Our primary school is entering a small fish tank that cleans its own glass in a science contest. Afterwards it stays in a classroom, looked after by pupils and one teacher.

1. We need one working tank this year. It is paid for from a school budget, so it must be a cheap product.
2. It travels to the contest, empty and complete, in a crate with 480 x 300 x 300 mm clear inside. Dry, it may weigh 7 kg.
3. It holds at least 8 litres of fresh water. The air above the water will always be damp.
4. Every day, unattended, it cleans for three minutes. At least four fifths of the wetted front pane must be reached. The same equipment must be able to clean the back pane; we wipe the ends by hand.
5. No lead may run from the cleaning equipment to a socket while it works. One charge gives 1.5 hours of cleaning. We charge with a 12 V adaptor that has a 5.5 x 2.1 mm barrel plug.
6. If something jams, it stops within two seconds. If somebody overfills the tank, it warns us and stops before the water does any harm.
7. No bare copper, brass or zinc in the water.
8. Leads and hoses of our heater and filter, up to 14 mm thick, and a 5 mm air line must get in. Feeding needs an opening of at least 90 x 20 mm, usable without taking anything else off.
9. The cleaning equipment lifts out in one piece, without tools, and weighs at most 1 kg. Its lowest end will catch the rim now and then, and must take a knock of 5 N.
10. The judges must see the moving parts from the front. Pupils must be able to change worn parts with hand tools.

The designer's answer:

The crate and the 8 litres set the tank. I take 400 x 230 x 250 mm in 5 mm float glass, 390 x 220 mm inside. Eight litres then stand 93 mm deep, so the tank needn't be full, and that decides much of what follows.

**Keeping the drives dry**

A motor under water needs a shaft seal, which wears and then lets water in. I hang the drives above the water instead and let only a brush and a loop of wires reach down. Filled to 120 mm, the tank holds 390 x 220 x 115 mm = 9.9 litres, and the brush motor's open gearbox stays 23 mm above the surface. The price is a tank that is half air.

The brush is a bought twisted-wire one, 30 mm across with 115 mm of bristle, ending 3 mm above the floor. Its axis stands 13 mm from the glass, so the bristles are pressed in by 2 mm and touch a strip 15 mm wide. It leans 1 degree towards the pane to make up for play and bending. A 6 V, 100 rpm gearmotor moves the bristle tips at 157 mm/s, five times the travel speed. With 0.5 N from the glass at 15 mm radius it needs at most 0.0075 N m, against 0.03 rated.

**Gripping the glass without a rail**

Something must carry the brush along the pane. A screw of 8 mm lead would do 31 mm/s at 233 rpm, but it would lie bare in damp air and need a bearing at each end. A toothed belt needs pulleys and a tensioner there, just where I want the carriage to go. I choose a carriage that wedges itself between the front pane and a core under the lid, with rubber tyres on both. It needs no track on the glass, it slips when it meets an obstacle, and the channel is open to the front, so the judges see everything.

The channel is 70 mm deep and 60.5 mm high. Two driven front axles stand 48 mm apart at the glass. Two rear axles sit on arms splayed at 45 degrees, and one spring pulls the arms together. It stretches by 18.9 mm at 0.58 N/mm, which gives 11 N. That acts 11 mm along each arm and the axle sits at 20 mm, so each rear axle presses with 11 x 11/20 = 6 N, and the glass gets 12 N. With a wet friction of about 0.6 the tyres slip at 7 N.

A 15 rpm gearmotor drives both front axles through 32:24 teeth, so they turn at 20 rpm and the carriage moves at 31 mm/s. Its 0.08 N m gives 0.08 x 24/32 x 0.9/0.01485 = 3.6 N. Brush drag of 0.5 N and the skids' friction of 0.3 x 2.1 N come to about 1.1 N, before rolling losses and the pull of the wires. The motor's gear is aluminium, because a nylon bore would round out on the 3 mm shaft.

The ends of travel are the hard place. For the last 45 mm or so the leading rear wheels run past the core's corner and only the trailing arm presses. The carriage tries to yaw, and the leading skid holds it in its slot. About 8 N then rest on the trailing front axle, so grip falls to roughly 5 N, still above the 3.6 N that the motor is rated to push. Two acetal skids carry the weight in a slot that also ends the travel after 276 mm, with the rear tyres still at least 3.8 mm from the end pane.

**Reaching the corners**

A brush that only hangs plumb can't meet four fifths. The carriage is 106 mm long over its tyres, so it can travel 284 mm at most; with the 15 mm strip that is 299 of 390 mm, or 77 %. So the brush also swings, from -70 to 90 degrees, on a micro servo. Holding the wet brush level takes about 0.04 N m; the servo is rated at 0.06 and peaks at 0.18. The controller finds the carriage by one magnet and nine Hall switches, and limits the swing near the ends.

The swing arm is the slender link. A 5 N knock at the tip acts 165 mm below its lower horn screw. The section there is 7.2 x 2.5 mm net, so the stress is 826/7.5 = 110 MPa, about half the yield of 304 stainless. A ring round the coupling, the steady, takes the brush's bending moment off the gearbox in normal work.

**One of each**

For a single tank, anything with tooling is out. Lid, hatch, deck, walls, pegs and keys are laser-cut from 3 mm plywood. All get two thin coats of varnish against the damp, edges too, and harden before they go over water. Faces to be glued stay bare, and the lid's slots and the tabs in them get one coat, as they have only 0.2 mm of play. The keys have only 0.1 mm, and up to eleven coats of about 0.03 mm lie over each other there, so I first rub the keys 0.3 mm thinner. The card round the core and the 1.5 mm plywood guide plate on the deck are varnished in place. The walls' tabs pass through lid and deck and are wedged with 16 keys; the lid's eight pull out by hand. The carriage's frames, arms and wheels, the hanger, the servo holder and the motor pod are sintered PA12. Sintered lengths scatter, so the lower front hubs have 0.8 mm to spare over their clip, and each pair of locating studs has one round seat and one slot. Axles and coupling are turned from 303 stainless.

Eleven pegs hold the lid on the rim. Their rings stand 17 mm high, above the switch lever's 16.1, so the cleaner can stand upside down on them. Behind the deck the lid has a feeding opening of 110 x 24 mm under a loose hatch, and two notches 16 mm wide; an air-line notch 6 mm wide is in its left end.

**Power and wires over water**

Battery and board sit in a painted tub inside the core, 250 x 70 x 58 mm, shut by the lid on a foam gasket. The pack is 7.4 V and 550 mAh, so 4.07 Wh; at 2.5 W that is 1.6 hours. The charging socket and a sealed switch are on top of the lid.

Nine wires leave the tub through a gland and follow the carriage in a loop 250 mm long, of which the far end of the stroke needs about 208. The loop dips into the water, so each wire is one unjointed length in polyurethane made for immersion. An outrigger on the servo holder takes its pull.

A level probe ends 6 mm above the fill line. Half a litre too much sounds a buzzer and stops the drives, with 17 mm still to go to the gearbox.

**Assembly and upkeep**

I bond and leak-test the tank, then build the carriage on the bench: foot, link frame, arms, beams, four M3 screws, spring, and the front axles from above. It goes onto the deck, then hanger and head are screwed on from the front, the wires are plugged in and the lid is keyed on. The brush comes off with one grub screw. With the lid off, a front axle lifts out once its clip and lower hubs are removed.

**What holds and what doesn't**

- One tank, cheap: not costed, so not shown. All parts and spares must be priced before release, and the school asked what its budget allows.
- Crate: met, 420 x 250 x 270 mm.
- Dry mass: met by estimate, 5.5 to 5.75 kg, of which the glass is 4.93.
- Water: met, 9.9 litres.
- Damp air: to be tested. The board is in the sealed tub, but both gearmotors and the servo are unsealed. If they corrode in the trial, they must be closed in or changed for sealed ones.
- Daily run of three minutes: to be tested with the controller's program.
- Front pane: to be tested. I estimate 93 %. The lowest 4 mm, a strip at each end and a wedge at the bottom left stay unswept.
- Back pane: met by turning the cleaner end for end, but heater and filter must change sides, and the air line must move to the other end.
- Running time: 1.6 hours on paper, to be tested. That is only 8.5 % over the 1.5 hours, and leaves out the board's 25 uA between runs, 18 mAh in 30 days, and the charge left when runs are skipped below 7 V. The real draw must be measured, and a larger pack fitted if it falls short. No lead in use: met, as the pack rides in the cleaner. Adaptor: met, the socket is 5.5 x 2.1 mm and the charger takes 12 V.
- Jam: to be tested. The tyres of a blocked carriage can slip without stalling the motor, so the controller also watches the nine Hall switches. They are 29 mm apart: the carriage passes one every 29/31 = 0.94 s and is stopped after 1.5 s without a change. Five switches 58 mm apart would be passed only every 1.87 s, too seldom for a safe stop within two seconds. The four in between share one input, and the controller's 17 pins are then all taken: six for the Hall switches, three for sensing current, three for the motors, as the brush turns one way only, and one each for servo, 5 V converter, lamp, level probe and battery. A stalled drive is to stop after one second, to be tested once the controller's program is written.
- Overfilling: to be tested.
- Metals: met in the water, but not yet above it. The water touches glass, silicone, nylon, stainless steel, rubber and polyurethane. Condensation can still drip off the open brass gearbox above it. So that gearbox must be closed in, or changed for one without bare brass, before release.
- Leads, air line and feeding: met, 16, 6 and 110 x 24 mm.
- Lifting out: met by estimate, 0.6 to 0.8 kg, without tools. The air line stays on the rim, because its notch is open at the lid's edge; from a slot closed all round it would first have to be drawn out.
- Knock of 5 N: the weak spot. Sideways it is missed: 5 x 0.17 = 0.85 N m forces back a servo that peaks at 0.18. Square to the pane it is missed on paper too. The swing arm holds, but the servo's output and the single screw of its holder see the same moment. If the nylon steady took all the side load, its ring would see 5 x 135.5/18.3 = 37 N and its leg about 56 MPa, which I don't trust sintered nylon to carry. It will give and pass load to the motor's shaft, and the brush's stem may stay bent. The brush needs a sprung joint under its coupling that folds in any direction before servo, steady or stem is overloaded; its stiffness has to be worked out and tested, and its length may cost some reach. The model that follows doesn't have this joint yet, and I can't release it without it.
- View: met, only the clear front pane and, at its rim, three pegs 10 mm wide stand before carriage and brush. Hand tools: met for the brush, the tyres and the lower front wheels. The other wheels are pressed on for good and are changed with their axle or arm. Met for the motors and the servo only with ready-wired spares, because their unjointed wires are soldered on; the brush motor is also potted in hot glue. One spare of each comes with the tank, wires and plugs already on: the brush motor in its pod with the swing arm, which the glue also grips, the travel motor in its top frame with the lamp, and the servo with one ear cut off. The widest plug is 7.5 x 3.1 mm, so 8.1 mm across its corners, and passes the gland's 10.8 mm bore. New cable ties come with them, for those that must be cut. Pupils needn't solder until these spares are used up, but they add to the cost.

design.py (build123d, millimetres) builds the pieces and their assembly, and ends with product, the parts list, where each made piece names the folder of its shop programs. Its other words: bodies: what moves as one, the first standing still; joins: how the copies of a body hold; joints: a tree, each at 0 in the pose drawn; stops: copies that meet at the end of a range; couples: gears, screws, belts and cables; followers: pushed along until they touch; springs: their two ends; cables: drawn only; order: each copy with the way it comes from, and how far; show: about six seconds of the product at work; bends: pressed aside as the other moves; yearly: how many are made in a year; spec: the ratings, loads, sizes and flows of such a product; drives: what moves each axis; tools: tool points with their payload. Part 1 of 3:

FILE: design.py
"""Self-cleaning fish tank: a carriage shuttles under the lid and scrubs the front pane with a spinning brush on a servo."""

import math

from build123d import *


LOW = Align.CENTER, Align.CENTER, Align.MIN
HIGH = Align.CENTER, Align.CENTER, Align.MAX
SIDES = -1, 1

# Tank
TANK_W = 400
TANK_D = 230
TANK_H = 250
GLASS = 5
SEAM = 0.5  # silicone between the panes
ARRIS = 0.4  # ground edge of the panes
INNER_W = TANK_W - 2 * GLASS
INNER_D = TANK_D - 2 * GLASS
FILL = 120
FILL_LINE = 1, 30, 0.1  # height, length and depth of its mark, frosted on the outside of both end panes

# Lid and pegs
PLY = 3  # as measured on the sheet
SLOT_PLAY = 0.2  # in the laser-cut slots
EAR_R = 12.5
EAR_OUT = 10
PEG_PITCH_X = 114
PEG_PITCH_Y = 85
PEG_GAP = 0.5  # between peg and glass; the arms push the lid back by as much, until the front pegs bear
PEG_RING = 20
PEG_HOLE = 9.5
PEG_EYE = 7  # middle of the ring above the lid
PEG_W = 10
PEG_L = 20  # below the lid's top
PEG_POINT = 5
PEG_LAND = 6  # below the lid's top, where the inner face begins to fall away
PEG_BEVEL = 10  # leads the peg over the rim against the arms' push, and frees the pane when the lid is tilted
HOSE_SLOT = 40, 6  # for an air line; its outer half lies beyond the lid's left edge, so that it is an open notch and the line stays on the rim
HOSE_SLOT_AT = -TANK_W / 2, 42
NOTCH = 16, 22  # two in the back edge, in which the leads and hoses of heater and filter lie on the rim
NOTCH_X = 80
FEED = 110, 24  # feeding opening behind the deck, under a loose hatch
FEED_Y = 93
FEED_R = 4
HATCH_LAP = 4
HATCH_PLAY = 0.5
FINGER_D = 15

# Core and deck
DECK_W = 344
DECK_D = 158
DECK_R = 25
DECK_TOP = 189.5
DRAIN_D = 10
DRAIN_X = 92
CORE_H = TANK_H - DECK_TOP
CORE_D = 80
CARD = 1.5
CREASE_X = 129.5  # where the flat of the core ends
CREASES = 3  # at each corner
FACET = 7.5
CREASE_R = 2
SCORE = 0.6, 0.3  # width and depth of the line scored along each crease
WRAP_GAP = 0.4  # butt seam at the back
WALL_X = 127
WALL_Y = CORE_D / 2 - CARD - PLY / 2
WINDOW = 52, 36  # lighten the walls, between the tracks of the rear tyres
WINDOW_R = 5
TAB_W = 20
TAB_PITCH = 64
TAB_OUT = 7.5
KEY_W = 8.2  # of the slot that a key wedges in
KEY_TAPER = 0.1
KEY_SET = 1.5  # from its head to the tab, left for driving it tighter
KEY_L = 13
KEY_HEAD = 10, 5
KEY_NOSE = 1

# Carriage: u runs along the pane from its middle, v from the front axles towards the core
CARRIAGE_X = -26
STROKE = 276  # between the stops; for the last 45 mm at each end the leading rear wheels run past the core, and the leading skid bears in its slot
GRID = 8  # pitch, width and height of the kit beams
KIT_HOLE = 4.8
EDGE = 0.3  # lead-in and edge chamfer of the printed pieces
FLOAT = 0.2  # end play of what turns
PRESS = 0.05  # interference on the diameter
TYRE_D = 30  # an O-ring 21 x 4, as it lies stretched on its wheel
TYRE_CORD = 4
TYRE_GRIP = 0.1  # on the radius
TYRE_SQUASH = 0.15  # on the glass and on the core
ROLLING = math.degrees(1 / (TYRE_D / 2 - TYRE_SQUASH))  # turn of a wheel for each mm of travel
AXLE_Y = -INNER_D / 2 + TYRE_D / 2 - TYRE_SQUASH
AXLE_U = 3 * GRID
AXLE_D = 5
AXLE_FLAT = 0.5  # depth of the flats
KNURL = 0.15  # depth of the knurl beside the flats, under the hubs that stay on for good
AXLE_HOLE = 5.3
AXLE_PASSAGE = 5.7  # in the middle beam, so that an axle has only two bearings
CORE_V = -CORE_D / 2 - AXLE_Y
LINK_Z = 205.5  # underside of the three beams
BEAM_Z = LINK_Z + GRID
TOP_Z = BEAM_Z + GRID
ROOF_Z = TOP_Z + GRID
STUD_U = 2 * GRID  # studs that locate the beams on each other
STUD_D = 4.6
STUD_H = 2.5
STUD_SLOT = 5.4  # length of the seat for the second stud of each pair
PILLAR_D = 6  # under the back of the top frame
SPINE_W = 14.4  # the frames reach back round the travel motor
BAR_W = 7
MAGNET_D = 8  # in the link frame's tail; the board in the core finds the carriage by it
MAGNET_T = 3
MAGNET_V = CORE_V - 2.2  # its face
MAGNET_BOSS = 11, 5

WHEEL_T = 4.4
WHEEL_D = 23.8
WHEEL_HOLES = 6
WHEEL_HOLE = 4.4
WHEEL_HOLE_R = 7.2
HUB_D = 7.5
HUB_H = GRID - FLOAT
HUB_ROOM = 0.8  # over a front axle's E-clip, for three sintered hubs that may each be 0.25 too long
BUSH_H = HUB_H - HUB_ROOM
BUSH_WAIST = 6.7
BUSH_RIM = 1.5
BUSH_RIBS = 8
BUSH_RIB_W = 1
MODULE = 1
BACKLASH = 0.4
AXLE_TEETH = 24
AXLE_GEAR_W = 5.8
GEAR_HOLE_R = 6.8
MOTOR_TEETH = 32
MOTOR_GEAR_W = 3
MOTOR_GEAR_H = 6.5
MOTOR_HUB_D = 8
MOTOR_GRUB = 4.6  # below the gear's top
MOTOR_V = math.sqrt((MODULE * (AXLE_TEETH + MOTOR_TEETH) / 2) ** 2 - AXLE_U**2)
FRONT_FLAT = 2 * WHEEL_T + HUB_H
FRONT_TIP = 1.8  # under the lowest wheel, with the groove of an E-clip
FRONT_AXLE_Z = LINK_Z - FLOAT - FRONT_FLAT - FRONT_TIP
FRONT_AXLE_L = 3 * GRID + 2 * FLOAT + 2 * FRONT_FLAT + FRONT_TIP

ARM_ANGLE = 45
ARM_L = 20  # pivot to rear axle
ARM_TIP = 26
ARM_TAIL = 7  # pivot to stop pin
ARM_T = GRID - 2 * FLOAT
POST_AT = 11
POST_D = 5.6
POST_H = 14.5  # of the blue post on top of an arm
POST_SPIGOT = 6
POST_WAIST = 3, 2  # diameter and height of the seat for the spring's loop
POST_HEAD = 4  # above the waist, so that the loop slips on from the top
POST_HOOK = 3.7
STOP_HOLE = 4.5
PIVOT_U = AXLE_U
PIVOT_V = CORE_V - TYRE_D / 2 + TYRE_SQUASH - ARM_L * math.sin(math.radians(ARM_ANGLE))
PIN_D = 3  # ISO 2338
PIN_L = 32
PIN_Z = 194
PIN_SEAT = 3.1
PIN_HOLE = 3.3
ARM_SWING = math.degrees(2 * math.asin((STOP_HOLE - PIN_D) / 4 / ARM_TAIL))
ARM_Z = LINK_Z + GRID / 2
ARM_TOP = TOP_Z - FLOAT
SPRING_Z = ARM_TOP + POST_HOOK
WASHER_T = 1
REAR_AXLE_Z = LINK_Z - GRID - WASHER_T - WHEEL_T
REAR_AXLE_L = 57.3  # its tip ends under the lid and keeps the skids in their slot
REAR_TOP_FLAT = 9.3
CLIP_GROOVE = 3.2  # DIN 6799 size 3.2
CLIP_D = 7
CLIP_T = 0.6
CLIP_GROOVE_W = 0.65
CLIP_AT = ARM_TOP + FLOAT - REAR_AXLE_Z
SPRING_D = 6  # pulls with 11 N, which presses each rear axle on with 6 N
SPRING_WIRE = 0.8
SPRING_COILS = 44
SPRING_FREE = 48.5  # with both loops, to the middle of their wire

GUIDE_T = 1.5  # guide plate on the deck
GUIDE_W = 330
GUIDE_D = 31  # in front of the core
GUIDE_HORN = 20  # back round the core's corners, which locate the plate both ways
GUIDE_FIT = 0.1
GUIDE_R = 8
GUIDE_PLAY = 1.5, 0.5  # of the skids in the slot, towards the glass and towards the core: along the core only the tyres place the carriage
SKID_U = 17
SKID_V = 34
SKID_D = 7
SKID_H = 2
SKID_SHANK = 5
SKID_SHANK_L = 8.5
SKID_HOLE = 5.2
SOLE_Z = DECK_TOP + SKID_H
SOLE_T = LINK_Z - GRID - SOLE_Z
SKID_CLIP_AT = SOLE_T + 2 * FLOAT
FOOT_H = LINK_Z - SOLE_Z
HEEL_V = 19  # stops the carriage from tipping forward when the cleaner is out of the tank
HEEL_L = 3
FOOT_W = 32
FOOT_BLOCK_W = 23
WELL_Z = 196.5  # floor under the travel motor's terminals, and roof of the fork for the hanger's tail

M3_HOLE = 3.3
M3_BORE = 5.8
M3_HEAD = 3.2  # depth of the counterbores
INSERT_D = 4  # heat-set insert M3 x 4
INSERT_L = 4
INSERT_HOLE_L = 5.5
M2_HOLE = 2.2
M2_BORE = 4.4
STACK_SCREWS = [(side * u, v) for u, v in ((GRID, 0), (7, PIVOT_V)) for side in SIDES]
STACK_HOLE = 3.4  # ISO 273 medium, so that the studs alone locate the beams
STACK_BORE = 6
STACK_BOSS = 7.6  # round the top frame's two rear counterbores

# N20 gear motor
N20_W = 12
N20_H = 10
N20_GEARS = 9
N20_CAN = 15
N20_SHAFT = 3
N20_FLAT = 0.5
N20_SHAFT_L = 10
N20_BOSS = 4
N20_BOSS_H = 0.8
N20_SCREWS = 9  # two M1.6 threads, centre to centre
N20_TAGS = 8
N20_TAG_L = 1.5
N20_PLAY = 0.3  # of the pockets
N20_PLATE = 1.5  # under the heads of its screws, which are set with thread lock
N20_SCREW_HOLE = 1.8
N20_BORE = 3.02  # of what sits on its shaft
TRAVEL_FACE_Z = ROOF_Z - 2 * N20_PLATE

# Sealed bay in the core, with battery, board, main switch and charging socket
BAY_PLAY = 0.5  # a tub that stands between the core's walls; the keyed lid shuts it
BAY_W = 2 * (WALL_X - BAY_PLAY) - PLY
BAY_D = 2 * (WALL_Y - BAY_PLAY) - PLY
BAY_R = 4
BAY_WALL = 1.5
BAY_FLOOR = DECK_TOP + BAY_WALL
GASKET = 6, 4  # width and thickness, of closed-cell foam under the lid
GASKET_SQUEEZE = 1.5
BAY_H = CORE_H - GASKET[1] + GASKET_SQUEEZE
RIB = 2.5, 6, 49  # thickness, depth and height; the front ones are the board's guides
RIB_X = 36, 72
VENT_AT = 62, -12  # the bay breathes the room's air through a membrane on the lid
VENT_HOLE = 10
VENT = 19, 0.3
GLAND_AT = -20, -4  # M16 x 1.5, where the hanging loop enters the bay; every plug of the loop passes its bore
GLAND_THREAD = 16, 8
GLAND_RING = 1  # its sealing ring, tightened
GLAND_HEX = 19, 4.5
GLAND_NECK = 15  # heights above the bay's floor: of the body, of the insert and of the dome nut
GLAND_GRIP = 19
GLAND_H = 23
GLAND_BORE = 10.8
GLAND_INSERT = 13.2
GLAND_PITCH = 2.4  # of the insert's three rows of three holes
GLAND_NUT = 22, 5
GLAND_ROOM = 27  # in the deck, for the locknut
PROBE_AT = -11, 20  # level probe, behind the brush
PROBE_THREAD = 8, 12  # M8
PROBE_HEAD = 13, 5
PROBE_SEAL = 1  # its sealing ring, tightened
RING_SQUEEZE = 0.25  # of both rings, on the bay's floor
PROBE_NUT = 13, 4  # ISO 4035 M8
PROBE_STEM = 6
PROBE_Z = FILL + 6  # tips of its electrodes
ELECTRODE = 1.5, 12  # diameter and bare length; as much again is moulded into the stem
ELECTRODE_PITCH = 3
PACK = 44, 30, 13  # tied on two saddles, free at both ends
PACK_AT = 88, 10
SADDLE = 8, 4  # width and height
SADDLE_ROOF = 2  # over the tunnel for a tie
PACK_Z = BAY_FLOOR + SADDLE[1]
TIE_PITCH = 20
TIE_W = 3.6
TIE_T = 1
TIE_HEAD = 4.5, 6, 7
BOARD = 243, 43  # upright behind the front wall: a runs to the left, and b up from the height of the magnet
BOARD_LOW = -5
BOARD_T = 1.6
BOARD_R = 2
BOARD_Y = BAY_WALL + 2 - BAY_D / 2  # its underside, clear of the bay by the length of the headers' pins
BOARD_PLAY = 0.25
BOARD_GRIP = 1.5  # of the guides at its ends
STATIONS = 9  # Hall switches along the stroke
STATION_PITCH = 29  # passed in 0.94 s, so that a blocked carriage is noticed in time
JST = {"ZH": (1.5, 3, 3.5, 4.5), "XH": (2.5, 4.9, 5.75, 7)}  # pitch, length beyond the pins, width, height
JST_WALL = 0.45
PLUG_PROUD = 1.5
PLUG_GRIP = 0.03
SOCKETS = {  # family, ways, a, b
    "battery": ("XH", 3, -86, 28), "lid": ("XH", 4, -57, 28), "probe": ("XH", 2, -42, 14),
    "carriage": ("ZH", 4, 8, 9), "brush": ("ZH", 2, 30.5, 9), "servo": ("ZH", 3, 42, 9),
}
PANEL_PLAY = 0.2  # of the holes for switch, socket and probe
SWITCH_AT = 45, 12  # on top of the lid
SWITCH = 13.2, 7.9, 9.7
SWITCH_BUSH = 6, 9  # M6 x 0.75
SWITCH_PIVOT = 6.9
SWITCH_BALL = 4.3
SWITCH_LEVER = 3, 11  # tip, and its middle from the pivot
SWITCH_THROW = 25
SWITCH_TAG = 0.8, 2, 4.2
SWITCH_TAG_PITCH = 4.7
SWITCH_NUT = 8, 2
CHARGE_AT = 80, 12  # on top of the lid, for a barrel plug 5.5 x 2.1
CHARGE_NECK = 12, 14  # M12 x 1
CHARGE_FLATS = 11
CHARGE_FLANGE = 13.8, 2
CHARGE_MOUTH = 6.3, 10
CHARGE_PIN = 2
CHARGE_TAG = 2.2, 0.4, 4.5
CHARGE_TAG_PITCH = 4
CHARGE_NUT = 14, 4.3
CAP_T = 1.5  # dust cap over the socket's flange
CAP_GRIP = 0.4
CAP_TAB = 6, 13  # width and reach

# Lamp
LAMP_Z = TOP_Z + GRID / 2
LAMP_HOLE = 3.2
DOME_D = 12.5
DOME_T = 7.5
DOME_Z = 228
TURRET_D = 6.5
TURRET_TOP = 237

# Hanger, servo and holder
HANGER_W = 7.5
HANGER_EYE_Z = 200
HANGER_Z = 189.5
HANGER_V = -GRID / 2 - HANGER_W / 2
HANGER_SEAT = 4  # under the head of its screw
SLEEVE_D = 8
SLEEVE_L = 20
SLEEVE_FLAT = 1  # at its top, for the hanger's lip
SLEEVE_HOLE_L = 5
LIP = 5.6, 2.5, 1.5  # under the hanger's tail; keeps the sleeve from turning
JAW_T = 2  # jaws round the servo
JAW_W = 7
EAR_BOSS = 7  # behind the servo's ear
JAW_PLAY = 0.15
BACK_T = 2.5  # plate behind the servo, which carries the outrigger
SERVO_L = 22.8
SERVO_W = 12.2
SERVO_UP = 6.8
SERVO_DOWN = 15.9
SERVO_AXIS = 6.1  # from the nearer end of the case
SERVO_EAR = 4.75, 2.5
SERVO_HOLE = 19.2  # from the axis
SERVO_COLLAR = 11.6, 4
SERVO_COVER = 5.6, 6.6  # diameter, and distance from the axis
SPLINE_D = 4.8  # 21 teeth
SPLINE_TEETH = 21
SPLINE_H = 3
SERVO_LEAD = 11.9  # below the ears
HORN_D = 12  # the servo's disc horn, behind the swing arm
HORN_T = 2.5
HORN_HUB = 6.6
HORN_TOP = 15  # above the ears' underside
HORN_SCREWS = (0, 4.2), (0, -4.2)  # its two M1.6 threads, in line with the arm
SWING_ARM = 9, 33.5, 2.5  # width, reach and thickness; its lower half lies behind the brush motor
SWING_ARM_R = 2
SWING_ARM_SCREWS = 23, 30  # M2 threads for the pod, from the axis
SWING_U = 12
SWING_Z = 177.5
SWING_RANGE = -70, 90
HORN_V = 6.4  # between horn and swing arm, which passes in front of the sleeve
SERVO_V = HORN_V + HORN_TOP
SLEEVE_V = HORN_V + 0.5 + SLEEVE_D / 2
BACK_V = SERVO_V + SERVO_DOWN + JAW_PLAY
TAP_PILOT = 1.7  # for 2.2 mm tapping screws
TAP_HOLE = 2.4

# Head and brush
BRISTLE_PRESS = 2
BRUSH_LEAN = 1  # tip towards the pane, by as much as the play of the head and the bending of the stem give back
BRUSH_D = 30
BRUSH_Y = -INNER_D / 2 + BRUSH_D / 2 - BRISTLE_PRESS
BRUSH_V = BRUSH_Y - AXLE_Y
HEAD_Z = 143.5  # face of the brush motor
POD_ROWS = (10, 17, -7, 7, 3), (12.5, 18.5, -7.5, 7.4, 4.5), (18, 17.5, -7.5, 7.2, 4), (24, 14.6, -6.8, 6.6, 2)  # height, width, front, back, corner: a shell for the lump of glue
POD_WINDOW = 5, 15  # width and lower end of the opening where the motor's can shows through its potting
POTTING_TOP = 27.5
POTTING_R = 3
POTTING_SKIN = 1  # in the window
SHOE = 14, 11, 14.5  # on the pod's back, for the swing arm: width, back and top
SHOE_PLAY = 0.25
SHOE_WALL = 2.5  # under the heads of its screws
TONGUE = 2.8, 2.5, 16.5  # on the shoe, where the motor's leads are tied: width, thickness and end
TONGUE_Z = 10.4
TONGUE_TIE = 13.2
BARB = 1.2  # keeps that tie on
POD_BACK = 7
LUG_X = -8.5
LUG_Z = -1.5
LUG = 4.7, 6
STEADY_EYE = 6.5
STEADY_T = 3.6
STEADY_FOOT_X = -7
STEADY_LEG = 4.2
STEADY_RING = 11
STEADY_RING_H = 3
STEADY_BORE = 7.1  # reamed
STEADY_RECESS = 4.4, 1
COUPLING_D = 7
COUPLING_L = 16.5
COUPLING_DROP = 3.5
GRUB_D = 2  # set with thread lock
GRUB_PITCH = 0.4
GRUB_L = 2.5
SHORT_GRUB_L = 2
GRUBS = 3.3, 10.5  # below the coupling's top
FERRULE_D = 4
FERRULE_L = 10
FERRULE_BORE = 4.02
FERRULE_BORE_L = 10.1
DRILL_POINT = 118
STEM_Z = HEAD_Z - N20_SHAFT_L - 0.5
STEM_WIRE = 1.8
STEM_R = 1.2
BRISTLE_L = 115
ROW_PITCH = 6.7
TUFTS = 24  # in one turn of each of the two rows
TUFT_W = 3.5
TUFT_H = 3.4
BRUSH_NOSE = 9

# Wires
WIRE_D = 1
SUPPLY_WIRE_D = 1.3
WIRE_PITCH = 1.1
WIRE_BEND = 3 * WIRE_D
LOOP_SLEEVE_D = 2.6
LEAD_Z = N20_GEARS + N20_CAN + N20_TAG_L + WIRE_D / 2  # of the brush motor's wires above its face, in the potting
LEAD_X = (N20_W + N20_PLAY - WIRE_PITCH) / 2  # where they run down a corner of its pocket
CHUTE_U = 10
SMALL_TIE_W = 2.5
SMALL_TIE_HEAD = 2.5, 3.5, 3.5
CLEAT = 2, 7  # thickness and width of the cleat that the carriage's wires are tied to
CLEAT_V = 12.5
BUNDLE = 37.5, 160  # u and z of the white tie, which holds all nine wires on the holder's outrigger
OUTRIGGER = 6, 3 * WIRE_PITCH, 36  # depth under the ties, width, and length up to the white tie; it lies behind the wires
OUTRIGGER_ANGLE = 33  # downwards
OUTRIGGER_END = 3.5
BUNDLE_WAY = Vector(1, 0, 0).rotate(Axis.Y, OUTRIGGER_ANGLE)
TIES = {"black": (-15.5, 2), "white": (0, 3)}  # place along the outrigger, and layers of three wires


def on_arm(side, length):
    """u, v of the point at this length along the left (-1) or right (1) arm."""
    return side * (PIVOT_U + length * math.cos(math.radians(ARM_ANGLE))), PIVOT_V + length * math.sin(math.radians(ARM_ANGLE))


SPRING_L = 2 * on_arm(1, POST_AT)[0] + POST_WAIST[0] + SPRING_WIRE
STOP_PINS = [on_arm(side, -ARM_TAIL) for side in SIDES]
FOOT_STUDS = (0, 0), (0, PIVOT_V)  # locate the link frame
TABS = [(k * TAB_PITCH, side * WALL_Y, 90 + side * 90) for side in SIDES for k in (-1, 0, 1)] + [(side * WALL_X, 0, side * 90) for side in SIDES]  # x, y, turn
EARS = [(k * PEG_PITCH_X, side * TANK_D / 2 + PEG_GAP, 90 + side * 90) for side in SIDES for k in (-1, 0, 1)] + [(side * TANK_W / 2, k * PEG_PITCH_Y, side * 90) for side in SIDES for k in (-1, 0, 1)]
PEGS = [ear for ear in EARS if ear[:2] != (TANK_W / 2, -PEG_PITCH_Y)]  # the front right ear stays empty


def spots(places):
    return [Location((x, y, 0), turn) for x, y, turn in places]


# Tank


def pane(width, height):
    with BuildPart() as glass:
        Box(width, height, GLASS)
        chamfer(glass.edges(), ARRIS)
    return glass.part


def make_long_pane():
    return pane(TANK_W, TANK_H)


def make_end_pane():
    """Its upper face is the outer one, and +x points to the floor."""
    with BuildPart() as glass:
        add(pane(TANK_H, INNER_D - 2 * SEAM))
        with Locations((TANK_H / 2 - FILL, 0, GLASS / 2)):
            Box(*FILL_LINE, align=HIGH, mode=Mode.SUBTRACT)
    return glass.part


def make_floor_pane():
    return pane(INNER_W - 2 * SEAM, INNER_D - 2 * SEAM)


def make_silicone_seam():
    with BuildPart() as seam:
        with BuildSketch():
            Rectangle(INNER_W, INNER_D)
            Rectangle(INNER_W - 2 * SEAM, INNER_D - 2 * SEAM, mode=Mode.SUBTRACT)
        extrude(amount=GLASS)
        with GridLocations(TANK_W - GLASS - SEAM, INNER_D - SEAM, 2, 2):
            Box(GLASS + SEAM, SEAM, TANK_H, align=LOW)
    return seam.part


# Lid, core and deck


def charge_neck(play=0):
    """The charging socket's thread, with the two flats that keep it from turning."""
    with BuildSketch() as plan:
        Circle((CHARGE_NECK[0] + play) / 2)
        Rectangle(2 * CHARGE_NECK[0], CHARGE_FLATS + play, mode=Mode.INTERSECT)
    return plan.sketch


def make_lid():
    with BuildPart() as lid:
        with BuildSketch():
            Rectangle(TANK_W, TANK_D)
            with Locations(spots(EARS)):
                with Locations((0, EAR_R - EAR_OUT)):
                    Circle(EAR_R)
                with Locations((0, -PEG_GAP - PLY / 2)):
                    Rectangle(PEG_W + SLOT_PLAY, PLY + SLOT_PLAY, mode=Mode.SUBTRACT)
            with Locations(spots(TABS)):
                Rectangle(TAB_W + SLOT_PLAY, PLY + SLOT_PLAY, mode=Mode.SUBTRACT)
            with Locations(HOSE_SLOT_AT):
                SlotOverall(*HOSE_SLOT, mode=Mode.SUBTRACT)
            with Locations(SWITCH_AT):
                Circle((SWITCH_BUSH[0] + PANEL_PLAY) / 2, mode=Mode.SUBTRACT)
            with Locations(CHARGE_AT):
                add(charge_neck(PANEL_PLAY), mode=Mode.SUBTRACT)
            with Locations(VENT_AT):
                Circle(VENT_HOLE / 2, mode=Mode.SUBTRACT)
            with Locations((0, FEED_Y)):
                RectangleRounded(*FEED, FEED_R, mode=Mode.SUBTRACT)
            with Locations(pairs(NOTCH_X, TANK_D / 2)):
                SlotOverall(2 * NOTCH[1], NOTCH[0], rotation=90, mode=Mode.SUBTRACT)
        extrude(amount=PLY)
    return lid.part


def hatch_plate(margin):
    """The feeding opening's outline, grown by this margin, with a hole for a finger."""
    with BuildPart() as plate:
        with BuildSketch():
            RectangleRounded(FEED[0] + 2 * margin, FEED[1] + 2 * margin, FEED_R + margin)
            Circle(FINGER_D / 2, mode=Mode.SUBTRACT)
        extrude(amount=PLY)
    return plate.part


def make_hatch():
    return hatch_plate(HATCH_LAP)


def make_hatch_plug():
    return hatch_plate(-HATCH_PLAY)


def make_peg():
    """Its upper face, which is bevelled, looks towards the glass."""
    with BuildPart() as peg:
        with BuildSketch():
            with Locations((0, PEG_EYE)):
                Circle(PEG_RING / 2)
                Circle(PEG_HOLE / 2, mode=Mode.SUBTRACT)
            Rectangle(PEG_RING, PEG_RING, align=(Align.CENTER, Align.MAX), mode=Mode.SUBTRACT)  # shoulders on the lid
            Polygon((-PEG_W / 2, 0), (-PEG_W / 2, PEG_POINT - PEG_L), (0, -PEG_L), (PEG_W / 2, PEG_POINT - PEG_L), (PEG_W / 2, 0), align=None)
        extrude(amount=PLY)
        split(bisect_by=Plane((0, -PEG_LAND, PLY)).rotated((PEG_BEVEL, 0, 0)), keep=Keep.BOTTOM)
    return peg.part


def wall_plan(length, tabs, windows, lap):
    """A wall of the core with its keyed tabs; the upper (1) or lower (-1) half of each end is cut back for the next wall."""
    with BuildSketch() as plan:
        Rectangle(length, CORE_H)
        with GridLocations(TAB_PITCH, 0, tabs, 1):
            Rectangle(TAB_W, CORE_H + 2 * (PLY + TAB_OUT))
        with GridLocations(TAB_PITCH, CORE_H + 3 * PLY, tabs, 2):
            Rectangle(KEY_W, PLY + SLOT_PLAY, mode=Mode.SUBTRACT)
        with GridLocations(TAB_PITCH, 0, windows, 1):
            RectangleRounded(*WINDOW, WINDOW_R, mode=Mode.SUBTRACT)
        with Locations([(side * (length - PLY) / 2, lap * CORE_H / 4) for side in SIDES]):
            Rectangle(PLY, CORE_H / 2, mode=Mode.SUBTRACT)
    return plan.sketch


def make_long_wall():
    with BuildPart() as wall:
        extrude(wall_plan(2 * WALL_X + PLY, tabs=3, windows=4, lap=1), amount=PLY)
    return wall.part


def make_end_wall():
    with BuildPart() as wall:
        extrude(wall_plan(2 * WALL_Y + PLY, tabs=1, windows=1, lap=-1), amount=PLY)
    return wall.part


def make_key():
    """A wedge: the lid's keys pull out, so that the lid comes off the carriage."""
    reach, root = KEY_L - KEY_HEAD[1], KEY_W + PRESS + KEY_TAPER * KEY_SET
    tip = root - KEY_TAPER * reach
    with BuildPart() as key:
        with BuildSketch() as plan:
            Polygon((-root / 2, 0), (root / 2, 0), (tip / 2, reach), (-tip / 2, reach), align=None)
            chamfer(plan.vertices().group_by(Axis.Y)[-1], KEY_NOSE)
            Rectangle(*KEY_HEAD, align=(Align.CENTER, Align.MAX))
        extrude(amount=PLY)
    return key.part


def core_corners():
    """The creases of the core's outline, anticlockwise from the back left."""
    quarter = [(CREASE_X, -CORE_D / 2)]
    for k in range(1, CREASES):
        turn = math.radians(90 * k / CREASES)
        quarter.append((quarter[-1][0] + FACET * math.cos(turn), quarter[-1][1] + FACET * math.sin(turn)))
    half = quarter + [(x, -y) for x, y in reversed(quarter)]
    return [(-x, -y) for x, y in half] + half


def core_plan():
    with BuildSketch() as plan:
        Polygon(*core_corners(), align=None)
        fillet(plan.vertices(), CREASE_R + CARD)
    return plan.sketch


def make_core_wrap():
    with BuildPart() as wrap:
        with BuildSketch() as plan:
            add(core_plan())
            folds = [Location(arc @ 0.5, math.degrees(math.atan2((arc % 0.5).Y, (arc % 0.5).X))) for arc in plan.edges().filter_by(GeomType.CIRCLE)]
            offset(amount=-CARD, mode=Mode.SUBTRACT)
            with Locations(folds):
                Rectangle(SCORE[0], 2 * SCORE[1], mode=Mode.SUBTRACT)
            Rectangle(WRAP_GAP, CORE_D, align=(Align.CENTER, Align.MIN), mode=Mode.SUBTRACT)
        extrude(amount=CORE_H)
    return wrap.part


def make_deck():
    with BuildPart() as deck:
        with BuildSketch():
            RectangleRounded(DECK_W, DECK_D, DECK_R)
            with Locations(spots(TABS)):
                Rectangle(TAB_W + SLOT_PLAY, PLY + SLOT_PLAY, mode=Mode.SUBTRACT)
            with Locations((DRAIN_X, 0)):
                Circle(DRAIN_D / 2, mode=Mode.SUBTRACT)
            with Locations(GLAND_AT):
                Circle(GLAND_ROOM / 2, mode=Mode.SUBTRACT)
            with Locations(PROBE_AT):
                Circle((PROBE_THREAD[0] + PANEL_PLAY) / 2, mode=Mode.SUBTRACT)
        extrude(amount=PLY)
    return deck.part


def make_guide_plate():
    """The origin is the middle of the core."""
    with BuildPart() as guide:
        with BuildSketch():
            with Locations((0, GUIDE_HORN - CORE_D / 2)):
                RectangleRounded(GUIDE_W, GUIDE_D + GUIDE_HORN, GUIDE_R, align=(Align.CENTER, Align.MAX))
            offset(core_plan(), GUIDE_FIT, mode=Mode.SUBTRACT)
            with Locations((0, AXLE_Y + SKID_V + (GUIDE_PLAY[1] - GUIDE_PLAY[0]) / 2)):
                RectangleRounded(STROKE + 2 * SKID_U + SKID_D, SKID_D + sum(GUIDE_PLAY), 1, mode=Mode.SUBTRACT)
        extrude(amount=GUIDE_T)
    return guide.part


def make_bay():
    """Stands on z = 0. Its only holes are the gland's and the probe's; the board slides down its front ribs, and the gasket holds it there."""
    inside, seat = BAY_D / 2 - BAY_WALL, ARM_Z + BOARD_LOW - DECK_TOP
    slot, top = BOARD_T + 2 * BOARD_PLAY, BAY_WALL + RIB[2]
    corner = BAY_W / 2 - BAY_WALL - BOARD[0] / 2 + BOARD_GRIP
    with BuildPart() as bay:
        with BuildSketch():
            RectangleRounded(BAY_W, BAY_D, BAY_R)
        extrude(amount=BAY_H)
        with BuildSketch(Plane.XY.offset(BAY_WALL)):
            RectangleRounded(BAY_W - 2 * BAY_WALL, 2 * inside, BAY_R - BAY_WALL)
        extrude(amount=BAY_H, mode=Mode.SUBTRACT)
        with Locations([(x, side * (inside - RIB[1] / 2), BAY_WALL) for rib in RIB_X for x in (-rib, rib) for side in SIDES]):
            Box(*RIB, align=LOW)
        with Locations([(side * (BAY_W / 2 - BAY_WALL - corner / 2), RIB[1] / 2 - inside, BAY_WALL) for side in SIDES]):  # guides for the board's ends
            Box(corner, *RIB[1:], align=LOW)
        with BuildSketch(Plane.YZ):  # the board's slot, with a lead-in
            with Locations((BOARD_Y + BOARD_T / 2, seat)):
                Rectangle(slot, BAY_H, align=(Align.CENTER, Align.MIN))
            with Locations((BOARD_Y + BOARD_T / 2, top)):
                Trapezoid(slot + 4 * EDGE, 2 * EDGE, 45, rotation=180, align=(Align.CENTER, Align.MIN))
        extrude(amount=BOARD[0] / 2 + BAY_PLAY, both=True, mode=Mode.SUBTRACT)
        with Locations((*PACK_AT, BAY_WALL)):
            with GridLocations(TIE_PITCH, 0, 2, 1):
                Box(SADDLE[0], PACK[1], SADDLE[1], align=LOW)
                Box(TIE_W + 1, PACK[1], SADDLE[1] - SADDLE_ROOF, align=LOW, mode=Mode.SUBTRACT)
        with Locations(GLAND_AT):
            Hole((GLAND_THREAD[0] + BAY_PLAY) / 2)
        with Locations(PROBE_AT):
            Hole((PROBE_THREAD[0] + BAY_PLAY) / 2)
    return bay.part


def make_gasket():
    """As cut; the bay's rim and the board's edge press into it."""
    with BuildPart() as gasket:
        with BuildSketch():
            RectangleRounded(BAY_W, BAY_D, BAY_R)
            RectangleRounded(BAY_W - 2 * GASKET[0], BAY_D - 2 * GASKET[0], BAY_R / 2, mode=Mode.SUBTRACT)
        extrude(amount=GASKET[1])
    return gasket.part


# Carriage frame


def pairs(u, v=0):
    return [(side * u, v) for side in SIDES]


def beam_plan(axle_hole=AXLE_HOLE):
    """As large as a seven-hole kit beam, with the front axles in its ends."""
    with BuildSketch() as plan:
        SlotCenterToCenter(2 * AXLE_U, GRID)
        with Locations(pairs(AXLE_U)):
            Circle(axle_hole / 2, mode=Mode.SUBTRACT)
        with Locations(STACK_SCREWS[:2]):
            Circle(STACK_HOLE / 2, mode=Mode.SUBTRACT)
    return plan.sketch


def spine_plan():
    """What reaches back from a beam to the arms' pivots."""
    with BuildSketch() as plan:
        with Locations((0, (GRID / 2 + PIVOT_V) / 2)):
            Rectangle(SPINE_W, PIVOT_V - GRID / 2)
        with Locations((0, PIVOT_V)):
            SlotCenterToCenter(2 * PIVOT_U, BAR_W)
        with Locations(STACK_SCREWS[2:]):
            Circle(STACK_HOLE / 2, mode=Mode.SUBTRACT)
    return plan.sketch


def stop_lugs():
    """From the arms' pivots to their stop pins."""
    with BuildSketch() as plan:
        for side in SIDES:
            SlotCenterPoint(on_arm(side, -ARM_TAIL / 2), on_arm(side, 0), BAR_W)
    return plan.sketch


def stud_seats(places, turn=0):
    """A round hole locates the first stud of a pair; the second only clocks the piece, in a slot that points at the first."""
    with BuildSketch() as plan:
        with Locations(places[0]):
            Circle(KIT_HOLE / 2)
        with Locations(places[1]):
            SlotOverall(STUD_SLOT, KIT_HOLE, rotation=turn)
    return plan.sketch


def end_edges(part):
    """The edges of a piece's lowest and highest faces."""
    levels = part.faces().filter_by(Axis.Z).group_by(Axis.Z)
    return levels[0].edges() + levels[-1].edges()


def make_link_frame():
    with BuildPart() as frame:
        extrude(beam_plan(), amount=GRID)
        extrude(spine_plan(), amount=GRID)
        extrude(stop_lugs(), amount=GRID)
        with Locations((0, PIVOT_V)):  # tail for the magnet
            Box(BAR_W, MAGNET_V - PIVOT_V - MAGNET_T, GRID, align=(Align.CENTER, Align.MIN, Align.MIN))
        with BuildSketch(Plane.YZ.offset(CHUTE_U + WIRE_D / 2)):  # cleat, with a window for its tie
            with Locations((CLEAT_V + CLEAT[1] / 2, 0)):
                Rectangle(CLEAT_V + CLEAT[1] / 2 - GRID / 2, GRID, align=(Align.MAX, Align.MIN))
            with Locations((CLEAT_V - CLEAT[1] / 2, GRID / 2)):
                Rectangle(TIE_T + 0.5, SMALL_TIE_W + 1, align=(Align.MAX, Align.CENTER), mode=Mode.SUBTRACT)
        extrude(amount=CLEAT[0])
        with Locations((0, MOTOR_V)):
            Box(N20_H + N20_PLAY, N20_W + N20_PLAY, GRID, align=LOW, mode=Mode.SUBTRACT)
        with Locations(pairs(PIVOT_U, PIVOT_V) + STOP_PINS):
            Hole(PIN_SEAT / 2)
        extrude(stud_seats(FOOT_STUDS, turn=90), amount=GRID, mode=Mode.SUBTRACT)
        chamfer(end_edges(frame), EDGE)
        with Locations([(u, v, GRID) for u, v in pairs(STUD_U)]):
            Cylinder(STUD_D / 2, STUD_H, align=LOW)
        chamfer(frame.edges().group_by(Axis.Z)[-1], EDGE)
        with Locations([(u, v, GRID - EDGE) for u, v in STACK_SCREWS[2:]]):
            Cylinder(PILLAR_D / 2, GRID + EDGE, align=LOW)
            Hole(STACK_HOLE / 2)
        with Locations(Location((0, MAGNET_V, GRID / 2), (-90, 0, 0))):
            Cylinder(MAGNET_BOSS[0] / 2, MAGNET_BOSS[1], align=HIGH)
            CounterSinkHole((MAGNET_D + FLOAT) / 2, (MAGNET_D + FLOAT) / 2 + EDGE, MAGNET_T, 90)
    return frame.part


def make_middle_beam():
    with BuildPart() as beam:
        extrude(beam_plan(AXLE_PASSAGE), amount=GRID)
        with Locations((0, 0)):
            Hole(KIT_HOLE / 2)
        extrude(stud_seats(pairs(STUD_U)), amount=STUD_H + EDGE, mode=Mode.SUBTRACT)
        chamfer(end_edges(beam), EDGE)
        with Locations([(u, v, GRID) for u, v in pairs(STUD_U)]):
            Cylinder(STUD_D / 2, STUD_H, align=LOW)
        chamfer(beam.edges().group_by(Axis.Z)[-1], EDGE)
    return beam.part


def make_top_frame():
    with BuildPart() as frame:
        extrude(beam_plan(), amount=GRID)
        extrude(spine_plan(), amount=GRID)
        extrude(stop_lugs(), amount=GRID)
        with BuildSketch():
            with Locations(STACK_SCREWS[2:]):
                Circle(STACK_BOSS / 2)
                Circle(STACK_HOLE / 2, mode=Mode.SUBTRACT)
        extrude(amount=GRID)
        extrude(stud_seats(pairs(STUD_U)), amount=GRID, mode=Mode.SUBTRACT)
        with Locations((0, MOTOR_V)):
            Box(N20_H + N20_PLAY, N20_W + N20_PLAY, TRAVEL_FACE_Z - TOP_Z, align=LOW, mode=Mode.SUBTRACT)
        with Locations(pairs(PIVOT_U, PIVOT_V) + STOP_PINS):
            Hole(PIN_SEAT / 2, PIN_Z + PIN_L + FLOAT - TOP_Z)
        chamfer(end_edges(frame), EDGE)
        with Locations([(u, v, GRID) for u, v in STACK_SCREWS]):
            CounterBoreHole(STACK_HOLE / 2, STACK_BORE / 2, M3_HEAD)
        with Locations((0, MOTOR_V, GRID)):
            Hole((N20_BOSS + N20_PLAY) / 2)
            with Locations([(0, side * N20_SCREWS / 2) for side in SIDES]):
                CounterBoreHole(N20_SCREW_HOLE / 2, 1.7, N20_PLATE)
        with Locations(Location((0, GRID / 2, LAMP_Z - TOP_Z), (90, 0, 0))):
            Cylinder(LAMP_HOLE / 2, GRID, align=LOW, mode=Mode.SUBTRACT)
        with Locations((-LAMP_HOLE / 2, GRID / 2)):  # way for the lamp's wires
            Box(SPINE_W, 3, LAMP_Z - TOP_Z + 2.2, align=Align.MIN, mode=Mode.SUBTRACT)
    return frame.part


def make_foot():
    with BuildPart() as foot:
        with BuildSketch():  # sole with wings under the pivots
            with Locations((0, -GRID / 2)):
                Rectangle(SPINE_W, SKID_V + GRID / 2, align=(Align.CENTER, Align.MIN))
            with Locations((0, SKID_V)):
                SlotCenterToCenter(2 * SKID_U, GRID + 2)
            with Locations((0, PIVOT_V)):
                SlotCenterToCenter(2 * PIVOT_U, BAR_W)
            add(stop_lugs())
        extrude(amount=SOLE_T)
        with BuildSketch(Plane.XY.offset(SOLE_T)):
            with Locations((0, -GRID / 2)):
                Rectangle(SPINE_W, PIVOT_V + GRID / 2, align=(Align.CENTER, Align.MIN))
            with Locations((0, PIVOT_V)):
                RectangleRounded(FOOT_BLOCK_W, GRID, 2)
        extrude(amount=GRID)
        with BuildSketch(Plane.XY.offset(FOOT_H)):  # beam over the lower front wheels
            SlotOverall(FOOT_W, GRID)
        extrude(amount=HUB_ROOM - FLOAT - BUSH_H)
        with Locations((0, HEEL_V)):
            Box(SPINE_W, HEEL_L, SKID_H - FLOAT, align=HIGH)
        with Locations([(u, v, SOLE_T) for u, v in pairs(PIVOT_U, PIVOT_V) + STOP_PINS]):
            CounterSinkHole(PIN_SEAT / 2, PIN_SEAT / 2 + EDGE, SOLE_Z + SOLE_T - PIN_Z, 90)
        with Locations([(u, v, FOOT_H) for u, v in STACK_SCREWS]):
            Hole(INSERT_D / 2, INSERT_HOLE_L)
        with Locations([Location((u, v, 0), (180, 0, 0)) for u, v in pairs(SKID_U, SKID_V)]):
            CounterSinkHole(SKID_HOLE / 2, SKID_HOLE / 2 + EDGE, counter_sink_angle=90)
        with Locations((0, MOTOR_V, WELL_Z - SOLE_Z)):  # motor well
            Box(N20_H + N20_PLAY, N20_W + N20_PLAY, FOOT_H, align=LOW, mode=Mode.SUBTRACT)
        with BuildSketch():  # fork for the hanger's tail
            SlotCenterPoint((0, (SLEEVE_V + HANGER_V) / 2), (0, SLEEVE_V), HANGER_W + FLOAT)
        extrude(amount=WELL_Z - SOLE_Z, mode=Mode.SUBTRACT)
        with Locations(Location((0, -GRID / 2, HANGER_EYE_Z - SOLE_Z), (-90, 0, 0))):
            Cylinder(INSERT_D / 2, INSERT_HOLE_L, align=LOW, mode=Mode.SUBTRACT)
        with Locations([(u, v, FOOT_H) for u, v in FOOT_STUDS]):
            Cylinder(STUD_D / 2, STUD_H, align=LOW)
        chamfer(foot.edges().group_by(Axis.Z)[-1], EDGE)
    return foot.part


def make_arm():
    """Two beams on a post, straddling the link frame; the pivot is at the origin."""
    with BuildPart() as arm:
        for z, tail in ((GRID / 2 + FLOAT, 0), (-GRID / 2 - FLOAT - ARM_T, ARM_TAIL)):
            with BuildSketch(Plane.XY.offset(z)):
                with Locations(((ARM_TIP - tail) / 2, 0)):
                    SlotCenterToCenter(ARM_TIP + tail, GRID - 2 * FLOAT)
                Circle(PIN_HOLE / 2, mode=Mode.SUBTRACT)
                with Locations((ARM_L, 0)):
                    Circle(AXLE_HOLE / 2, mode=Mode.SUBTRACT)
                with Locations((-ARM_TAIL, 0)):
                    Circle(STOP_HOLE / 2, mode=Mode.SUBTRACT)
            extrude(amount=ARM_T)
        chamfer(arm.faces().filter_by(Axis.Z).edges(), EDGE)
        with Locations((POST_AT, 0)):
            Cylinder(POST_D / 2, GRID + 2 * FLOAT)
        with Locations((POST_AT, 0, ARM_TOP - ARM_Z)):
            CounterSinkHole(KIT_HOLE / 2, KIT_HOLE / 2 + EDGE, POST_SPIGOT + EDGE, 90)
    return arm.part


def make_spring_post():
    """Stands on z = 0, with its spigot in the arm."""
    with BuildPart() as post:
        Cylinder(POST_D / 2, POST_HOOK, align=LOW)
        Cylinder(POST_HEAD / 2, POST_H, align=LOW)
        Cylinder(STUD_D / 2, POST_SPIGOT, align=HIGH)
        chamfer(end_edges(post), EDGE)
        with Locations((0, 0, POST_HOOK)):
            Cylinder(POST_D, POST_WAIST[1], mode=Mode.SUBTRACT)
            Cylinder(POST_WAIST[0] / 2, POST_WAIST[1])
    return post.part


def make_arm_spring():
    with BuildPart() as spring:
        Cylinder(SPRING_D / 2, SPRING_L, align=LOW)
        Cylinder(SPRING_D / 2 - SPRING_WIRE, SPRING_L, align=LOW, mode=Mode.SUBTRACT)
    return spring.part


def clip_groove(z):
    """For an E-clip DIN 6799."""
    with BuildSketch(Plane.XY.offset(z)) as plan:
        Circle(CLIP_GROOVE)
        Circle(CLIP_GROOVE / 2, mode=Mode.SUBTRACT)
    return plan.sketch


def make_skid():
    with BuildPart() as skid:
        Cylinder(SKID_D / 2, SKID_H, align=HIGH)
        Cylinder(SKID_SHANK / 2, SKID_SHANK_L, align=LOW)
        chamfer(end_edges(skid), EDGE)
        extrude(clip_groove(SKID_CLIP_AT), amount=CLIP_GROOVE_W, mode=Mode.SUBTRACT)
    return skid.part


# Wheels, gears and axles


def d_bore():
    """The bore that is pressed on an axle, with its flat towards +y."""
    with BuildSketch() as bore:
        Circle((AXLE_D - PRESS) / 2)
        with Locations((0, (AXLE_D - PRESS) / 2 - AXLE_FLAT)):
            Rectangle(AXLE_D, AXLE_D, align=(Align.CENTER, Align.MIN), mode=Mode.SUBTRACT)
    return bore.sketch


def bore_mouths(part):
    return [edge for edge in end_edges(part) if math.hypot(edge.center().X, edge.center().Y) < AXLE_D / 2]


def gear_plan(teeth):
    """Involute teeth of 20 degrees; the first points to +x."""
    pitch = MODULE * teeth / 2
    base, tip, root = pitch * math.cos(math.radians(20)), pitch + MODULE, pitch - 1.25 * MODULE
    involute = lambda r: math.sqrt((r / base) ** 2 - 1) - math.acos(base / r) if r > base else 0
    half = lambda r: (math.pi * MODULE - BACKLASH) / 4 / pitch + involute(pitch) - involute(r)
    point = lambda r, angle: (r * math.cos(angle), r * math.sin(angle))
    radii = root, (base + pitch) / 2, pitch + MODULE / 2, tip
    with BuildSketch() as plan:
        with BuildLine():
            for k in range(teeth):
                middle, following = 2 * math.pi * k / teeth, 2 * math.pi * (k + 1) / teeth
                for side in SIDES:
                    Spline([point(r, middle + side * half(r)) for r in radii])
                Line(point(tip, middle - half(tip)), point(tip, middle + half(tip)))
                Line(point(root, middle + half(root)), point(root, following - half(root)))
        make_face()
    return plan.sketch


def make_wheel():
    with BuildPart() as wheel:
        Cylinder(WHEEL_D / 2, WHEEL_T)
        Torus((TYRE_D - TYRE_CORD) / 2 + TYRE_GRIP, TYRE_CORD / 2, mode=Mode.SUBTRACT)
        with PolarLocations(WHEEL_HOLE_R, WHEEL_HOLES):
            Hole(WHEEL_HOLE / 2)
        extrude(d_bore(), amount=WHEEL_T, both=True, mode=Mode.SUBTRACT)
        chamfer(bore_mouths(wheel), EDGE)
    return wheel.part


def make_tyre():
    with BuildPart() as tyre:
        Torus((TYRE_D - TYRE_CORD) / 2, TYRE_CORD / 2)
    return tyre.part


def make_bush():
    with BuildPart() as bush:
        Cylinder(HUB_D / 2, BUSH_H, align=LOW)
        with BuildSketch(Plane.XY.offset(BUSH_RIM)):  # ribbed waist
            Circle(HUB_D)
            Circle(BUSH_WAIST / 2, mode=Mode.SUBTRACT)
            with PolarLocations(HUB_D / 2, BUSH_RIBS):
                Rectangle(HUB_D / 2, BUSH_RIB_W, mode=Mode.SUBTRACT)
        extrude(amount=BUSH_H - 2 * BUSH_RIM, mode=Mode.SUBTRACT)
        extrude(d_bore(), amount=BUSH_H, mode=Mode.SUBTRACT)
        chamfer(bore_mouths(bush), EDGE)
    return bush.part


def make_axle_gear():
    """Its top face is at z = 0, with the hub below."""
    with BuildPart() as gear:
        extrude(gear_plan(AXLE_TEETH), amount=AXLE_GEAR_W, dir=(0, 0, -1))
        Cylinder(HUB_D / 2, HUB_H, align=HIGH)
        with PolarLocations(GEAR_HOLE_R, 4, 45):
            Hole(KIT_HOLE / 2)
        extrude(d_bore(), amount=-HUB_H, mode=Mode.SUBTRACT)
        chamfer(bore_mouths(gear), EDGE)
    return gear.part


def make_motor_gear():
    """Of metal, since a nylon bore would round out on the 3 mm shaft; its grub screw bears on the shaft's flat."""
    with BuildPart() as gear:
        extrude(gear_plan(MOTOR_TEETH), amount=MOTOR_GEAR_W, dir=(0, 0, -1))
        Cylinder(MOTOR_HUB_D / 2, MOTOR_GEAR_H, align=HIGH)
        Hole(N20_BORE / 2)
        chamfer(gear.edges().group_by(Axis.Z)[0], EDGE)
        with Locations(Location((0, 0, -MOTOR_GRUB), (-90, 0, 0))):
            Cylinder(GRUB_D / 2, MOTOR_HUB_D, align=LOW, mode=Mode.SUBTRACT)
    return gear.part

def axle(length, lower_flat, upper_flat, groove):
    with BuildPart() as shaft:
        Cylinder(AXLE_D / 2, length, align=LOW)
        chamfer(end_edges(shaft), EDGE)
        for z, run in ((0, lower_flat), (length - upper_flat, upper_flat)):
            with Locations((0, AXLE_D / 2 - AXLE_FLAT, z)):
                Box(AXLE_D, AXLE_D, run, align=(Align.CENTER, Align.MIN, Align.MIN), mode=Mode.SUBTRACT)
        extrude(clip_groove(groove), amount=CLIP_GROOVE_W, mode=Mode.SUBTRACT)
    return shaft.part


def make_front_axle():
    """Its lower hubs are pushed up the plain flat to its shoulder, well past the clip's groove; unclipped, the axle lifts out with its gear and upper wheels."""
    return axle(FRONT_AXLE_L, FRONT_FLAT + FRONT_TIP, FRONT_FLAT, FRONT_TIP - CLIP_GROOVE_W)


def make_rear_axle():
    return axle(REAR_AXLE_L, WHEEL_T, REAR_TOP_FLAT, CLIP_AT)


# Hanger, holder and head


def make_hanger():
    """Stands on z = 0; its flat back lies on the foot, and its tail reaches back in the foot's fork to the sleeve."""
    eye, reach, tail = HANGER_EYE_Z - HANGER_Z, SLEEVE_V - HANGER_V, WELL_Z - HANGER_Z
    with BuildPart() as hanger:
        with BuildSketch():
            Circle(HANGER_W / 2)
            Rectangle(HANGER_W, HANGER_W / 2, align=(Align.CENTER, Align.MIN))
        extrude(amount=eye)
        with Locations(Location((0, 0, eye), (90, 0, 0))):
            Cylinder(GRID / 2, HANGER_W)
        with BuildSketch():
            SlotCenterPoint((0, reach / 2), (0, reach), HANGER_W)
        extrude(amount=tail)
        with Locations((0, reach - SLEEVE_D / 2 + SLEEVE_FLAT - FLOAT / 2)):
            Box(*LIP, align=(Align.CENTER, Align.MAX, Align.MAX))
        with Locations(Location((0, -HANGER_W / 2, eye), (90, 0, 0))):
            CounterBoreHole(M3_HOLE / 2, M3_BORE / 2, HANGER_W - HANGER_SEAT, HANGER_W)
        with Locations((0, reach, tail)):
            CounterBoreHole(M3_HOLE / 2, M3_BORE / 2, M3_HEAD)
    return hanger.part


def outrigger_plane(origin):
    """At the white tie, on the outrigger's front: z runs down along the wires, and x back."""
    return Plane(origin, (0, 1, 0), BUNDLE_WAY)


def make_servo_holder():
    """The red sleeve hangs from z = 0; behind it two jaws hold the servo's case, a boss takes its ear, and an outrigger the pull of the hanging loop."""
    middle = SWING_Z - HANGER_Z
    end = SWING_U + SERVO_AXIS - SERVO_L
    ears, back, tall = SERVO_V - SLEEVE_V, BACK_V - SLEEVE_V, 2 * (middle + SLEEVE_L)
    with BuildPart() as holder:
        Cylinder(SLEEVE_D / 2, SLEEVE_L, align=HIGH)
        fillet(holder.edges().group_by(Axis.Z)[0], 0.8)
        with Locations((0, SLEEVE_FLAT - SLEEVE_D / 2)):
            Box(SLEEVE_D, SLEEVE_FLAT, LIP[2] + FLOAT, align=(Align.CENTER, Align.MAX, Align.MAX), mode=Mode.SUBTRACT)
        with Locations((-SLEEVE_D / 2, 0, middle)):
            Box(JAW_W, back + BACK_T, tall, align=(Align.MIN, Align.MIN, Align.CENTER))
        with Locations((end - JAW_T, ears, middle)):
            Box(JAW_W, back + BACK_T - ears, tall, align=(Align.MIN, Align.MIN, Align.CENTER))
        with Locations((end - JAW_T, back, middle)):
            Box(SERVO_L, BACK_T, SERVO_W, align=(Align.MIN, Align.MIN, Align.CENTER))
        with Locations(Location((SWING_U - SERVO_HOLE, ears, middle), (-90, 0, 0))):
            Cylinder(2.5, EAR_BOSS, align=LOW)
            Cylinder(TAP_PILOT / 2, EAR_BOSS, align=LOW, mode=Mode.SUBTRACT)
        with Locations((end - JAW_PLAY, back, middle)):
            Box(SERVO_L, SERVO_UP + SERVO_DOWN + 2 * JAW_PLAY, SERVO_W + 2 * JAW_PLAY, align=(Align.MIN, Align.MAX, Align.CENTER), mode=Mode.SUBTRACT)
        with Locations(Location((SWING_U - SERVO_COVER[1], ears - SERVO_UP, middle), (90, 0, 0))):
            Cylinder(SERVO_COVER[0] / 2 + JAW_PLAY, SERVO_COLLAR[1] + JAW_PLAY, align=LOW, mode=Mode.SUBTRACT)
        with Locations(outrigger_plane((BUNDLE[0], back, BUNDLE[1] - HANGER_Z))):
            with Locations((0, 0, OUTRIGGER_END)):
                Box(OUTRIGGER[0] + TIE_T, OUTRIGGER[1], OUTRIGGER[2] + OUTRIGGER_END, align=(Align.MIN, Align.CENTER, Align.MAX))
            with Locations([(OUTRIGGER[0], 0, along) for along, layers in TIES.values()]):  # seats of the ties
                Box(TIE_T, OUTRIGGER[1], SMALL_TIE_HEAD[2] + 2 * FLOAT, align=(Align.MIN, Align.CENTER, Align.CENTER), mode=Mode.SUBTRACT)
        Hole(INSERT_D / 2, SLEEVE_HOLE_L)
    return holder.part


def swing_arm_plan():
    """It points to -y."""
    with BuildSketch() as plan:
        Circle(HORN_D / 2)
        Rectangle(*SWING_ARM[:2], align=(Align.CENTER, Align.MAX))
        fillet([corner for corner in plan.vertices() if corner.Y < -1], SWING_ARM_R)
    return plan.sketch


def make_swing_arm():
    """Its back lies on z = 0. Three screws hold it on horn and servo, and two more hold the pod on it."""
    with BuildPart() as arm:
        extrude(swing_arm_plan(), amount=SWING_ARM[2])
        Hole(M2_HOLE / 2)
        with Locations(HORN_SCREWS):
            Hole(N20_SCREW_HOLE / 2)
        with Locations([(0, -reach) for reach in SWING_ARM_SCREWS]):
            Hole(1)
    return arm.part


def window_plan():
    """The pod's window, seen from the front; it is open at the top."""
    with BuildSketch() as plan:
        with Locations((0, POD_WINDOW[1])):
            RectangleRounded(POD_WINDOW[0], POTTING_TOP, 0.45 * POD_WINDOW[0], align=(Align.CENTER, Align.MIN))
    return plan.sketch


def make_motor_pod():
    """Round the brush motor, whose face lies on z = 0; the swing arm's seat leans, so that the brush does."""
    pivot, face = SWING_Z - HEAD_Z, -(N20_H + N20_PLAY) / 2
    seat = Plane(Rot(BRUSH_LEAN, 0, 0) * Location((0, HORN_V - BRUSH_V, pivot), (90, 0, 0)))
    with BuildPart() as pod:
        for z, width, front, back, corner in POD_ROWS:
            with BuildSketch(Plane.XY.offset(z)):
                with Locations((0, (front + back) / 2)):
                    RectangleRounded(width, back - front, corner)
        loft()
        with Locations((0, face)):  # floor
            Box(N20_W + 2, POD_BACK - face, N20_PLATE, align=(Align.CENTER, Align.MIN, Align.MAX))
        with Locations((0, -face, -N20_PLATE)):  # shoe behind the open gearbox
            Box(SHOE[0], SHOE[1] + face, SHOE[2] + N20_PLATE, align=(Align.CENTER, Align.MIN, Align.MIN))
        with Locations((0, -face, POD_ROWS[0][0])):  # as wide as the shell where it carries it
            Box(POD_ROWS[0][1], SHOE[1] + face, SHOE[2] - POD_ROWS[0][0], align=(Align.CENTER, Align.MIN, Align.MIN))
        with Locations((LEAD_X, TONGUE[2], TONGUE_Z)):
            Box(TONGUE[0], TONGUE[2] - SHOE[1], TONGUE[1], align=(Align.CENTER, Align.MAX, Align.MAX))
            Box(TONGUE[0], BARB, TONGUE[1] + BARB, align=(Align.CENTER, Align.MAX, Align.MAX))
        with Locations((LUG_X, face, LUG_Z)):
            Box(LUG[0], POD_BACK - face, LUG[1], align=(Align.CENTER, Align.MIN, Align.CENTER))
        with BuildSketch(seat):  # slot for the swing arm, open to the pocket
            Rectangle(SWING_ARM[0] + 2 * SHOE_PLAY, SWING_ARM[1] + SHOE_PLAY, align=(Align.CENTER, Align.MAX))
        extrude(amount=N20_H / 2, mode=Mode.SUBTRACT)
        with Locations(seat):
            with Locations([(0, -reach, -SHOE_WALL) for reach in SWING_ARM_SCREWS]):
                Cylinder(M2_HOLE / 2, SHOE_WALL, align=LOW, mode=Mode.SUBTRACT)
                Cylinder(M2_BORE / 2, SHOE_WALL, align=HIGH, mode=Mode.SUBTRACT)
        with Locations(((N20_W + N20_PLAY) / 2, 0, TONGUE_Z)):  # way for the leads, beside the arm
            Box((N20_W + N20_PLAY - SWING_ARM[0]) / 2, SHOE[1], pivot, align=(Align.MAX, Align.MIN, Align.MIN), mode=Mode.SUBTRACT)
        Box(N20_W + N20_PLAY, N20_H + N20_PLAY, pivot, align=LOW, mode=Mode.SUBTRACT)
        extrude(Plane.XZ * window_plan(), amount=N20_H, dir=(0, -1, 0), mode=Mode.SUBTRACT)
        Hole((N20_BOSS + N20_PLAY) / 2)
        with Locations(pairs(N20_SCREWS / 2)):
            Hole(N20_SCREW_HOLE / 2)
        with Locations(Location((LUG_X, face, LUG_Z), (90, 0, 0))):
            Hole(TAP_PILOT / 2, GRID)
    return pod.part


def lead_way(k):
    """From a tag of the brush motor down the back right corner of its pocket, and out along the pod's tongue."""
    y, z = (N20_H + N20_PLAY) / 2 - (k + 0.5) * WIRE_PITCH, TONGUE_Z + (1.5 - k) * WIRE_PITCH
    with BuildLine() as lead:
        FilletPolyline((SIDES[k] * N20_TAGS / 2, 0, LEAD_Z), (LEAD_X, y, LEAD_Z), (LEAD_X, y, z), (LEAD_X, TONGUE[2], z), radius=WIRE_BEND)
    return lead.wire()


def make_potting():
    """Hot glue, run into the pod until it buries the motor's can, its tags and the ends of its wires."""
    low, high = POD_ROWS[0][0], POD_ROWS[-1][0]
    with BuildPart() as potting:
        with Locations((0, 0, low)):
            Box(N20_W + N20_PLAY, N20_H + N20_PLAY, POTTING_TOP - low, align=LOW)
        fillet(potting.edges().group_by(Axis.Z)[-1], POTTING_R)
        with BuildSketch(Plane.XZ):
            add(window_plan())
            Rectangle(N20_W, 2 * high, mode=Mode.INTERSECT)
        extrude(amount=(N20_H + N20_PLAY) / 2 + POTTING_SKIN)
        add(make_n20_can(), rotation=(180, 0, 0), mode=Mode.SUBTRACT)
        for lead in map(lead_way, (0, 1)):
            with BuildSketch(Plane(lead @ 0, z_dir=lead % 0)):
                Circle(WIRE_PITCH / 2 - 0.02)
            sweep(path=lead, mode=Mode.SUBTRACT)
    return potting.part
